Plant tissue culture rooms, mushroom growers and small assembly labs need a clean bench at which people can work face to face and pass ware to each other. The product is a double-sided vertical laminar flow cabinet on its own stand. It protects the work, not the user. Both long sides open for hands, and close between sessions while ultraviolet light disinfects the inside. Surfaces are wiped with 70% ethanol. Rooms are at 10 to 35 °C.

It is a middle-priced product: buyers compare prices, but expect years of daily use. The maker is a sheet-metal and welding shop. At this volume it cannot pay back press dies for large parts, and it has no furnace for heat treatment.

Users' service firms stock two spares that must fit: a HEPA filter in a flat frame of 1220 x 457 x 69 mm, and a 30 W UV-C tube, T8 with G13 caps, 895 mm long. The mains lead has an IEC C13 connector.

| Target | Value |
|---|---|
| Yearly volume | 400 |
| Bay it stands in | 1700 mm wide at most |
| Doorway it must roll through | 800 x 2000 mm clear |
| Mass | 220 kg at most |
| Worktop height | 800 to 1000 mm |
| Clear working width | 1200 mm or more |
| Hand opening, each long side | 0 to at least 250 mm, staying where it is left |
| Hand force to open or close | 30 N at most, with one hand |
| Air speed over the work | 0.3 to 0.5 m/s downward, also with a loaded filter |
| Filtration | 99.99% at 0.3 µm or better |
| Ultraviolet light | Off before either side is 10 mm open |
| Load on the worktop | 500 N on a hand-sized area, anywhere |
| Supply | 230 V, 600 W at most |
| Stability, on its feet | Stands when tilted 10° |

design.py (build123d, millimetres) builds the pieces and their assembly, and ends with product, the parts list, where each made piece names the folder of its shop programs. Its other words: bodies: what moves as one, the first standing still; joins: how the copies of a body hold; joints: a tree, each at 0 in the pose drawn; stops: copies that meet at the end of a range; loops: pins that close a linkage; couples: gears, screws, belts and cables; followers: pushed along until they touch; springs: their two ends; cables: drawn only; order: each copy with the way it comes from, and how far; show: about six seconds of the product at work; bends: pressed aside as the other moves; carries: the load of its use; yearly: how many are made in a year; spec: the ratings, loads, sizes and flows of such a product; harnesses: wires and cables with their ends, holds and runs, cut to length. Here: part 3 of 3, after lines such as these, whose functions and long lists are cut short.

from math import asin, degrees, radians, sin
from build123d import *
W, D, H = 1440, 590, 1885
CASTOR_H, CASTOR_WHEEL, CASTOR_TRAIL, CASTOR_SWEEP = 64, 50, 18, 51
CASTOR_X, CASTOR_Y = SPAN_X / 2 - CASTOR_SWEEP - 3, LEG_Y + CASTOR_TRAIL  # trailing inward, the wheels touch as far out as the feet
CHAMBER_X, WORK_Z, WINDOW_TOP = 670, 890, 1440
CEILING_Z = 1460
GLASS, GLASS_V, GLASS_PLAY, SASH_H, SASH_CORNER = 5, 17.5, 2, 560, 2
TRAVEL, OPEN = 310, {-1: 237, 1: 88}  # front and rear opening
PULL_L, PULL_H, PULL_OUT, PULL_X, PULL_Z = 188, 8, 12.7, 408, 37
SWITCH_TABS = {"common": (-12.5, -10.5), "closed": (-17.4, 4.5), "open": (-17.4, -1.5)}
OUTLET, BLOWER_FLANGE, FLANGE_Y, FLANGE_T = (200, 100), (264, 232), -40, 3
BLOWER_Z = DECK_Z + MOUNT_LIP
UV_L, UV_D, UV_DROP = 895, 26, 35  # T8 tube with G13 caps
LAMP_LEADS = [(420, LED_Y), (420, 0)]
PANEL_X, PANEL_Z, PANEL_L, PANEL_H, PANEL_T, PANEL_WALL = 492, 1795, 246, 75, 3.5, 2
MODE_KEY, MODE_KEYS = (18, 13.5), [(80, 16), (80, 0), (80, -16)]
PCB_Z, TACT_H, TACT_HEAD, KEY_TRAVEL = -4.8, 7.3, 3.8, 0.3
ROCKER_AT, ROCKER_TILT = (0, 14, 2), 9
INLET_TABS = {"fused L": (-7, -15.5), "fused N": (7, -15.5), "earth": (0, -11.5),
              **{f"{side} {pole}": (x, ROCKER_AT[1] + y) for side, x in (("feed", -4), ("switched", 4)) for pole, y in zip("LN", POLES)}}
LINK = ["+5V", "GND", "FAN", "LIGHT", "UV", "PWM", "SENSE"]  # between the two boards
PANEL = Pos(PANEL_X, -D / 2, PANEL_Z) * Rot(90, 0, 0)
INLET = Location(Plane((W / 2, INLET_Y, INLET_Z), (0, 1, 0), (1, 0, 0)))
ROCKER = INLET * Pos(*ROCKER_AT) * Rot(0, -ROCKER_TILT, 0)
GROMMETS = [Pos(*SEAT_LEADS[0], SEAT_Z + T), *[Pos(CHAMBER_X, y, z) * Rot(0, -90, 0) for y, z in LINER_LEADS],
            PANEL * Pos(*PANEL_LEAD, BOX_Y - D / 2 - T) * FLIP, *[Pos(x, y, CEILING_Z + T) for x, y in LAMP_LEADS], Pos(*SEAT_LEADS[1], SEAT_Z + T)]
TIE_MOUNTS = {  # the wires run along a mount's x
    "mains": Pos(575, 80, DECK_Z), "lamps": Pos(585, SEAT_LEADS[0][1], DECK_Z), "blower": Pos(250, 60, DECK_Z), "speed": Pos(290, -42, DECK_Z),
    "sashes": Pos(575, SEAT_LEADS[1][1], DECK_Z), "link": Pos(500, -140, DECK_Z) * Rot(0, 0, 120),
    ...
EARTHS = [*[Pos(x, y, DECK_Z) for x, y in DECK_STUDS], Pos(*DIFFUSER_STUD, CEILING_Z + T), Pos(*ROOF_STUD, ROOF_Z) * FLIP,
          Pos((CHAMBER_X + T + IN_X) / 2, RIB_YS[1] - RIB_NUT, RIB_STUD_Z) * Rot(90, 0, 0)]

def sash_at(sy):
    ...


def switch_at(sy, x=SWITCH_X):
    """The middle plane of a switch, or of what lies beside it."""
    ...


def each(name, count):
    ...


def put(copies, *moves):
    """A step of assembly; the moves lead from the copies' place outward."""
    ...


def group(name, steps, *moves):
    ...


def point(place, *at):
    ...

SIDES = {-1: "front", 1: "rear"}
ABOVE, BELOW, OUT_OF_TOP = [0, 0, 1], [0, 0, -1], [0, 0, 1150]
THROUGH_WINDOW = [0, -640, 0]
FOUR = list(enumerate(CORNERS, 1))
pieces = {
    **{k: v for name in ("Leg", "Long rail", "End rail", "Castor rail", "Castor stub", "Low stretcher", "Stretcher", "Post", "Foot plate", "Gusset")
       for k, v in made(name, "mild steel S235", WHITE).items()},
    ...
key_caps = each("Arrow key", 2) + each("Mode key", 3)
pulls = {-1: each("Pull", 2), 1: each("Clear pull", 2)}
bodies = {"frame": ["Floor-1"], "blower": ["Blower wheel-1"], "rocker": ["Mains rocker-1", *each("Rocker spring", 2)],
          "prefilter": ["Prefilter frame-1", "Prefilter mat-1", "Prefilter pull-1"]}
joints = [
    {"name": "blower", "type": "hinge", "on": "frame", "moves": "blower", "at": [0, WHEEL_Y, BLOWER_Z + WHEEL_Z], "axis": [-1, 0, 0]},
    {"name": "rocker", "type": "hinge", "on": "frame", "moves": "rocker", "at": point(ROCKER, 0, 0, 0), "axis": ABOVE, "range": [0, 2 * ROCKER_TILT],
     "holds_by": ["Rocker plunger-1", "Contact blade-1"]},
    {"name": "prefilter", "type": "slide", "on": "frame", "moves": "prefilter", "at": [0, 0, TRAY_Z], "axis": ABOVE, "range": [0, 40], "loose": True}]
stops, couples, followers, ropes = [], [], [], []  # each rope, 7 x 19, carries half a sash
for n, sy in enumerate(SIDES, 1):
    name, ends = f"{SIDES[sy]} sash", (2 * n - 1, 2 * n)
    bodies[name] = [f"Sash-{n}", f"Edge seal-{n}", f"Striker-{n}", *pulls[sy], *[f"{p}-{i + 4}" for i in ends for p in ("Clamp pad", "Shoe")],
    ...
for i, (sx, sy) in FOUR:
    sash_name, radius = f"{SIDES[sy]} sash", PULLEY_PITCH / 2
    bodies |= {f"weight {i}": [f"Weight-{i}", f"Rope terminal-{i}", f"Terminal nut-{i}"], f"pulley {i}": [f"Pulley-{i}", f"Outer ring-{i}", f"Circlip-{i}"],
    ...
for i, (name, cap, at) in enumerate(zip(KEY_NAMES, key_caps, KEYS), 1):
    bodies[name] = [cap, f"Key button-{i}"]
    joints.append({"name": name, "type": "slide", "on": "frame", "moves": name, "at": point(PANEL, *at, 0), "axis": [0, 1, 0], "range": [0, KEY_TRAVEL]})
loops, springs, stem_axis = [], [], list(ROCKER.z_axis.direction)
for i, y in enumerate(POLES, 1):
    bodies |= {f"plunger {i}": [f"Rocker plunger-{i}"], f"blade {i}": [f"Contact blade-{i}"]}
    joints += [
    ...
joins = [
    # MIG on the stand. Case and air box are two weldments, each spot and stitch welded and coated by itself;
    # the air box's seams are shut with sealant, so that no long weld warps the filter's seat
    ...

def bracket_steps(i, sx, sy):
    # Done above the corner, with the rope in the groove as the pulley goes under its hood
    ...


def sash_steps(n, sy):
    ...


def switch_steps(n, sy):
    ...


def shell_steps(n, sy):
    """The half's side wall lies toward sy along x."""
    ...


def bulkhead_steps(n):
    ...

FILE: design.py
order = [
    put("Long rail-1"), put("Leg-1", [-50, 0, 0]), put("Leg-2", [50, 0, 0]), put(each("End rail", 4), [0, 50, 0]),
    put(["Leg-3", "Leg-4"], [0, 50, 0]), put(["Long rail-2", "Stretcher-1"], [0, 50, 0]),
    put("Post-1", [0, 50, 0]), put(each("Gusset", 4), [0, 0, 20]),
    put(each("Castor stub", 4), [0, 0, -60]), put(each("Castor rail", 2), [0, 0, -60]), put("Low stretcher-1", [0, 0, -120]),
    put(["Rail cap-1", "Rail cap-2"], [0, -20, 0]), put(["Rail cap-3", "Rail cap-4"], [0, 20, 0]),
    *[s for i in range(1, 9) for s in group(f"foot plate {i}", [put(f"Foot plate-{i}"), put(f"Weld nut-{i}", [0, 0, 20])], [0, 0, -30])],
    put(each("Levelling foot", 4), [0, 0, -60]),
    *[put([f"Castor stem-{i}", f"Castor fork-{i}", f"Castor wheel-{i}"], [0, 0, -40]) for i in range(1, 5)],
    *group("case", [
        put("Floor-1"), put(each("Floor nut", 4), [0, 0, 30]), put(each("Bearer", 5), [0, 0, 50]),
        *group("front shell", shell_steps(1, -1), [0, -620, 0]),
        *group("rear shell", [*shell_steps(2, 1), put(each("Inlet nut", 2), [-20, 0, 0])], [0, 620, 0])], [0, 0, 50]),
    put(each("Cabinet washer", 4), [0, 0, -60]), put(each("Cabinet screw", 4), [0, 0, -60]),
    put("Rub strip-1", [0, 30, 0], [0, 0, 500]), put("Rub strip-2", [0, -30, 0], [0, 0, 500]),
    put(each("Sill buffer", 4), OUT_OF_TOP), put("Earth nut-8", [0, -20, 0], [0, 0, 80]),
    *[s for i, (sx, sy) in FOUR for s in group(f"guide {i}", [put(f"Guide-{i}"), put([f"Slide strip-{i}", f"Slide strip-{i + 4}"], OUT_OF_TOP)],
                                               [0, -20 * sy, 0], OUT_OF_TOP)],
    *group("air box", [
        put("Filter seat-1"), put(each("Seat nut", 12), [0, 0, 30]),
        *group("plenum", [put("Plenum-1"), put(each("Deck nut", 4) + each("Standoff", 4) + each("Earth stud", 5), [0, 0, -90]),
                          put("Baffle-1", [0, 0, -80])], [0, 0, 50]),
        *group("front bulkhead", bulkhead_steps(0), [0, -50, 0]), *group("rear bulkhead", bulkhead_steps(1), [0, 50, 0]),
        put("Left liner-1", [-30, 0, 0]), *group("right liner", [put("Right liner-1"), put(each("Plate nut", 4), [10, 0, 0])], [30, 0, 0])], OUT_OF_TOP),
    *[put(each("Liner screw", 8)[first:first + 4:2], [-30 * sx, 0, 0], [0, 0, -480], THROUGH_WINDOW) for first, sx in ((0, -1), (4, 1))],
    *[put(each("Liner screw", 8)[first:first + 4:2], [-30 * sx, 0, 0], [0, 0, 60]) for first, sx in ((1, -1), (5, 1))],
    put("Worktop-1", [0, 0, 30], THROUGH_WINDOW), put("Sealant-1") | {"in_place": "poured"},
    put(["Grommet-1", "Grommet-7"], [0, 0, 350]), put(["Grommet-2", "Grommet-3"], [-20, 0, 0], [0, 0, 260]), put("Grommet-4", [0, 40, 0], [0, 0, 120]),
    put(each("Tie mount", 6), [0, 0, 300]), put("Tie mount-7", [0, 40, 0], [0, 0, 200]),
    put(["Tie mount-8", "Tie mount-9"], [-20, 0, 0], [0, 0, -480], THROUGH_WINDOW), *switch_steps(1, -1), *switch_steps(2, 1),
    *[s for n, sy in enumerate(SIDES, 1) for s in group(f"{SIDES[sy]} sash", sash_steps(n, sy), OUT_OF_TOP)],
    put(pulls[-1], [0, -30, 0]), put(pulls[1], [0, 30, 0]),
    *[s for i, (sx, sy) in FOUR for s in (
        *group(f"weight {i}", [put(f"Weight-{i}"), put(f"Rope terminal-{i}", [0, 0, 30]), put(f"Terminal nut-{i}", [0, 0, 30])], OUT_OF_TOP),
        *group(f"bracket {i}", bracket_steps(i, sx, sy), [0, 0, 130]),
        put(each("Bracket screw", 12)[i - 1::4], [-20 * sx, 0, 0], [0, 0, 60]))],
    put("Blower gasket-1", [0, 0, 300]),
    *group("blower", [put(["Blower scroll-1", "Blower wheel-1"]), put(each("Blower mount", 4), [0, 0, -20]), put(each("Mount sleeve", 4), [0, 0, -20])], [0, 0, 300]),
    put(each("Mount ring", 4), [0, 0, 300]), put(each("Blower washer", 4), [0, 0, 300]), put(each("Blower screw", 4), [0, 0, 300]),
    put("Power board-1", [0, 0, 300]), put(each("Power board screw", 4), [0, 0, 300]), put(each("Earth nut", 5), [0, 0, 300]),
    put(["Mains inlet-1", "Mains rocker-1", *each("Rocker spring", 2), *each("Rocker plunger", 2), *each("Contact blade", 2)], [50, 0, 0]),
    put(each("Inlet screw", 2), [20, 0, 0]),
    *group("panel", [
        put("Bezel-1"),
        *group("control board", [put("Control board-1"), put("Display-1", [0, -20, 0]),
                                 *[put([f"Key switch-{i}", f"Key button-{i}"], [0, -20, 0]) for i in range(1, 6)], put(key_caps, [0, -20, 0])], [0, 30, 0]),
        put(each("Control board screw", 6), [0, 20, 0])], [0, -40, 0]),
    put(each("Panel clip", 2), [0, 12, 0], [0, 0, 120]), put(each("Panel screw", 2), [0, 14, 0], [0, 0, 120]),
    put("Filter gasket-1", [0, 0, -480], THROUGH_WINDOW), put(["HEPA filter frame-1", "HEPA filter media-1"], [0, 0, -480], THROUGH_WINDOW),
    put(each("Filter clip", 12), [0, 0, -480], THROUGH_WINDOW), put(each("Clip screw", 12), [0, 0, -520], THROUGH_WINDOW),
    *group("ceiling", [
        put("Diffuser-1"), put("Earth stud-6", [0, 0, -20]), put(["Grommet-5", "Grommet-6", "Tie mount-10", "Earth nut-6"], [0, 0, 20]),
        put(["LED lamp-1", "UV batten-1"], [0, 0, -30]), put(each("Batten screw", 4), [0, 0, 20]), put("Earth lock nut-6", [0, 0, 20])],
        [0, 0, -420], THROUGH_WINDOW),
    put(each("Diffuser screw", 8), [0, 0, -420], THROUGH_WINDOW),
    put("UV tube-1", [0, 0, -400], THROUGH_WINDOW) | {"turn": {"at": [0, 0, CEILING_Z - UV_DROP], "axis": [1, 0, 0], "angle": 90}},
    put(each("Earth lock nut", 5), [0, 0, 300]), put("Earth lock nut-8", [0, -20, 0], [0, 0, 80]),
    # The roof's lock nut goes over its earth ring while the roof is held above its place
    *group("roof", [put("Roof-1"), put("Earth stud-7", [0, 0, 20]), put("Intake tray-1", [0, 0, -30]), put("Earth nut-7", [0, 0, -20]),
                    put("Earth lock nut-7", [0, 0, -20])], [0, 0, 50]),
    put(each("Roof screw", 8), [0, 0, 20]),
    *group("prefilter", [put("Prefilter frame-1"), put("Prefilter mat-1", [0, 0, -30]), put("Prefilter pull-1", [0, 0, 20])], [0, 0, 50]),
]


def ties(*names, aside=0):
    """Cable ties on the mounts of these names."""
    return {name: {"tie": f"Tie mount-{list(TIE_MOUNTS).index(name) + 1}", "at": point(TIE_MOUNTS[name], 0, aside, 8),
                   "along": list(TIE_MOUNTS[name].x_axis.direction)} for name in names}


def plug(ref, **more):
    return {"board": "Power board-1", "ref": ref, **more}


def lead(copy, at, out):
    return {"on": copy, "by": "lead", "at": at, "out": out}


def lamp_terminal(copy, at):
    return {"on": copy, "by": "spring", "at": [*at, CEILING_Z - 8], "out": ABOVE, "row": [1, 0, 0], "pitch": 4}


def earth_ring(n, out):
    place = EARTHS[n - 1]
    return {"on": f"Earth nut-{n}", "by": "ring M4", "at": point(place, 0, 0, 3.2), "out": out, "row": list(place.z_axis.direction)}


def inlet_tab(name, out):
    """An insulated flag, which fits between the tab and the liner."""
    return {"on": "Mains inlet-1", "by": "flag 4.8", "at": point(INLET, *INLET_TABS[name], -29), "out": out}


def switch_tab(sy, name):
    return {"on": f"Sash switch-{1 + (sy > 0)}", "by": "spade 4.8", "at": point(switch_at(sy), *SWITCH_TABS[name], 0), "out": [0, -sy, 0]}


def ceiling_plug(sy, mates):
    return {"by": "Mini-Fit 2x2", "at": [640, -70, 1480], "out": [0, sy, 0], "mates": f"{mates}.plug", "fitted_in_place": True}


BROWN, BLUE, EARTH = "0.75 mm2 brown", "0.75 mm2 blue", "0.75 mm2 green-yellow"
TERMINAL_BOX = Pos(OUTLET[0] / 2 + 31, 15, BLOWER_Z + 55)
harnesses = [  # the plenum carries the earth from stud to stud; the mains cord is left out
    {"name": "Live link", "after": "Earth nut-1", "ends": {"fused": inlet_tab("fused L", ABOVE), "feed": inlet_tab("feed L", BELOW)},
     "runs": [["fused", 19, "feed"]], "wires": [["L_IN", "fused.1", "feed.1", BROWN, 2]]},
    {"name": "Neutral link", "after": "Earth nut-1", "ends": {"fused": inlet_tab("fused N", ABOVE), "feed": inlet_tab("feed N", ABOVE)},
     "runs": [["fused", 65, point(INLET, 0, 18, -41), "feed"]], "wires": [["N_IN", "fused.1", "feed.1", BLUE, 2]]},
    {"name": "Mains", "after": "Earth nut-1",
     "ends": {"live": inlet_tab("switched L", BELOW), "neutral": inlet_tab("switched N", ABOVE), "board": plug("J1", keyed="black housing", fitted_in_place=True)},
     "holds": {**ties("mains"), "fork": {"at": point(INLET, 40, 10, -29), "along": [0, 1, 0]}},
     "runs": [["live", 50, "fork", 160, point(GROMMETS[2], -2, 0, -8), point(GROMMETS[2], -2, 0, 8), "mains", 115, "board"], ["neutral", 55, "fork"]],
     "wires": [["L", "live.1", "board.1", BROWN, 2], ["N", "neutral.1", "board.2", BLUE, 2]]},
    {"name": "Earth", "after": "Earth nut-1", "ends": {"inlet": inlet_tab("earth", BELOW), "stud": earth_ring(1, [1, 0, 0])},
     "runs": [["inlet", 230, point(GROMMETS[2], 3, 0, -8), point(GROMMETS[2], 3, 0, 8), "stud"]], "wires": [["PE", "inlet.PE", "stud.1", EARTH]]},
    {"name": "Roof earth", "after": "Earth nut-1", "ends": {"deck": earth_ring(4, [0, 1, 0]), "roof": earth_ring(7, [0, 1, 0])},
     "runs": [["deck", 700, [-580, 190, 1700], [-480, 190, 1800], "roof"]], "wires": [["PE", "deck.1", "roof.1", EARTH]]},
    {"name": "Case earth", "after": "Earth nut-1", "ends": {"deck": earth_ring(5, [1, 0, 0]), "rib": earth_ring(8, BELOW)},
     "runs": [["deck", 360, point(GROMMETS[1], 0, 0, 10), point(GROMMETS[1], 0, 0, -10), "rib"]], "wires": [["PE", "deck.1", "rib.1", EARTH]]},
    {"name": "Blower", "after": "Earth nut-1",
     "ends": {"motor": lead("Blower scroll-1", point(TERMINAL_BOX, 0, 12, 0), [1, 0, 0]), "board": plug("J2", keyed="white housing"),
              "stud": earth_ring(2, [0, -1, 0])},
     "holds": ties("blower"), "runs": [["motor", 145, "blower", 235, "board"], ["blower", 115, "stud"]],
     "wires": [["L_FAN", "board.1", "motor.1", BROWN, 1.5], ["N", "board.2", "motor.2", BLUE, 1.5], ["PE", "stud.1", "motor.3", EARTH]]},
    {"name": "Speed", "after": "Earth nut-1",
     "ends": {"motor": lead("Blower scroll-1", point(TERMINAL_BOX, 0, -12, 0), [1, 0, 0]), "board": plug("J7")},
     "holds": ties("speed"), "runs": [{"via": ["motor", 185, "speed", 130, "board"], "cover": "twisted"}],
     "wires": [["SPEED", "board.1", "motor.4", "AWG24 yellow", 0.01], ["GND", "board.2", "motor.5", "AWG24 black", 0.01],
               ["FAN_10V", "board.3", "motor.6", "AWG24 red", 0.01]]},
    {"name": "Sash switches", "after": "Earth nut-1",
     "ends": {**{f"{side} {tab}": switch_tab(sy, tab) for sy, side in SIDES.items() for tab in ("common", "open")}, "board": plug("J6", fitted_in_place=True)},
     "holds": {**ties("front switch", "rear switch", "sashes"), "fork": {"at": point(GROMMETS[6], 0, 0, -25), "along": ABOVE},
               **{f"{side} fork": {"at": point(TIE_MOUNTS[f"{side} switch"], -20, 0, 8), "along": [0, -sy, 0]} for sy, side in SIDES.items()}},
     "runs": [*[run for side, length in (("front", 100), ("rear", 180)) for run in (
         [f"{side} common", 80, f"{side} fork", 20, f"{side} switch", length, "fork"], [f"{side} open", 70, f"{side} fork"])],
         ["fork", 145, point(GROMMETS[6], 0, 0, 8), "sashes", 100, "board"]],
     "wires": [[net, f"board.{pin}", f"{end}.1", f"AWG24 {colour}", 0.05] for pin, (net, end, colour) in enumerate(
         [("+5V", "front common", "red"), ("LOOP", "front open", "white"), ("LOOP", "rear common", "white"), ("SHUT", "rear open", "violet")], 1)]},

    {"name": "Panel", "after": "Earth nut-1",
     "ends": {"panel": {"board": "Control board-1", "ref": "J1"}, "board": plug("J5", fitted_in_place=True)},
     "holds": ties("bulkhead", "link"),
     "runs": [["panel", 130, point(GROMMETS[3], 0, 0, 6), "bulkhead", 185, "link", 130, "board"]],
     "wires": [[net, f"panel.{pin}", f"board.{pin}", f"AWG24 {colour}", 0.1]
               for pin, (net, colour) in enumerate(zip(LINK, ("red", "black", "orange", "white", "violet", "yellow", "grey")), 1)]},
    # Both lamps and the diffuser's earth share one polarised plug at each place, so that nothing can be crossed.
    # The loop beside the filter lets the diffuser be laid on the worktop before it is unplugged.
    {"name": "Lamps", "after": "Earth nut-1", "holds": ties("lamps"),
     "ends": {"board": plug("J3"), "stud": earth_ring(3, [0, 1, 0]), "plug": ceiling_plug(-1, "Ceiling")},
     "runs": [["board", 300, "lamps"], ["stud", 70, "lamps"],
              {"via": ["lamps", 760, point(GROMMETS[0], 0, 0, 40), point(GROMMETS[0], 0, 0, -10), [630, 140, 1522], [630, -180, 1522], [635, -200, 1480], "plug"],
               "cover": "white sleeve"}],
     "wires": [["L_UV", "board.1", "plug.1", "0.5 mm2 black", 0.2], ["N", "board.3", "plug.2", "0.5 mm2 blue", 0.3],
               ["L_LIGHT", "board.5", "plug.3", "0.5 mm2 brown", 0.1], ["PE", "stud.1", "plug.4", EARTH]]},
    {"name": "Ceiling", "after": "Earth nut-6", "holds": ties("ceiling"),  # sleeves of glass fibre keep the UV off the wires
     "ends": {"light": lamp_terminal("LED lamp-1", LAMP_LEADS[0]), "UV": lamp_terminal("UV batten-1", LAMP_LEADS[1]),
              "stud": earth_ring(6, [1, 0, 0]), "plug": ceiling_plug(1, "Lamps")},
     "runs": [{"via": [end, length, "ceiling"], "cover": "white sleeve"} for end, length in (("light", 340), ("UV", 200), ("stud", 110), ("plug", 125))],
     "wires": [["L_UV", "plug.1", "UV.1", "0.5 mm2 black", 0.2], ["N", "plug.2", "UV.2", "0.5 mm2 blue", 0.2], ["N", "plug.2", "light.2", "0.5 mm2 blue", 0.1],
               ["L_LIGHT", "plug.3", "light.1", "0.5 mm2 brown", 0.1], ["PE", "plug.4", "stud.1", EARTH]]},
]


def sash_acts(n, sy):
    """Four strips press with 22 N a metre; their liners drag 10 N on the pane; at one pull the shoes add half as much again."""
    shut, raised = -OPEN[sy], TRAVEL - OPEN[sy]
    both = {"joint": f"{SIDES[sy]} sash", "grip": pulls[sy][1], "at": point(sash_at(sy), PULL_X, PULL_Z, GLASS / 2 + PULL_OUT / 2), "source": "worked",
            "by": [[f"Slide strip-{i}", f"Sash-{n}"] for i in (2 * n - 1, 2 * n, 2 * n + 3, 2 * n + 4)]}
    return [{"act": f"{SIDES[sy]} sash up", "from": shut, "to": raised, "curve": [[shut, 18], [shut + 5, 16], [raised - 1, 16], [raised, 22]], **both},
            {"act": f"{SIDES[sy]} sash down", "from": raised, "to": shut, "curve": [[raised, 19], [raised - 5, 17], [shut + 1, 17], [shut, 23]], **both}]


acts = [
    {"act": "switch on", "joint": "rocker", "from": 0, "to": 2 * ROCKER_TILT, "grip": "Mains rocker-1", "at": point(ROCKER, 6, 0, 2.8), "source": "worked",
     "by": [*each("Rocker spring", 2), *[[f"Rocker plunger-{i}", f"Contact blade-{i}"] for i in (1, 2)]],
     "curve": [[0, 3.4], [3, 2.6], [6, 1.5], [ROCKER_TILT, 0.3], [12, -0.8], [15, -1.9], [2 * ROCKER_TILT, -2.8]]},
    {"act": "key press", "joint": "fan key", "from": 0, "to": KEY_TRAVEL, "grip": "Mode key-1", "at": point(PANEL, *MODE_KEYS[0], PANEL_T + 1),
     "by": ["snap dome of the bought switch"], "curve": [[0, 0], [0.2, 2.6], [0.27, 1.5], [KEY_TRAVEL, 3]], "source": "worked"},
    *sash_acts(1, -1), *sash_acts(2, 1),
    {"act": "lift out the prefilter", "joint": "prefilter", "from": 0, "to": 40, "grip": "Prefilter pull-1", "at": [0, 0, H - 5],
     "by": [], "curve": [[0, 3.3], [40, 3.3]], "source": "worked"},
]

product = {
    "name": "Double-sided vertical laminar flow cabinet on a stand", "yearly": 400,
    "pieces": pieces, "bodies": bodies, "joins": joins, "joints": joints, "stops": stops, "couples": couples, "followers": followers,
    "loops": loops, "springs": springs,
    "bends": [[seal, "Worktop-1"] for seal in each("Edge seal", 2)], "cables": ropes, "harnesses": harnesses, "order": order,
    "spec": {"size": [W, 2 * (CASTOR_Y + CASTOR_SWEEP), H], "volts": 230, "watts": 600,  # the rated most; blower, lamps and boards take about 390
             "grams": 186000,
             "wetted": ["Worktop-1"], "meets": ["water", "ethanol"], "range_c": [10, 35], "mates": [], "acts": acts,
             "flows": [{"of": "air", "bar": 0.003, "in": [170, 100, H - 5], "out": [0, 100, WINDOW_TOP]}]},
    "carries": [{"on": ["Worktop-1"], "newtons": 500}],
    "show": [{"move": {"front sash": -OPEN[-1], "rear sash": -OPEN[1]}, "seconds": 1.3},
             {"move": {"light key": KEY_TRAVEL}, "seconds": 0.2}, {"move": {"light key": 0}, "light": True, "seconds": 0.5},
             {"move": {"front sash": TRAVEL - OPEN[-1], "blower": 720}, "seconds": 1.5},
             {"move": {"rear sash": TRAVEL - OPEN[1], "blower": 1440}, "seconds": 1.5},
             {"move": {"front sash": 0, "rear sash": 0, "blower": 1800}, "seconds": 1}],
}
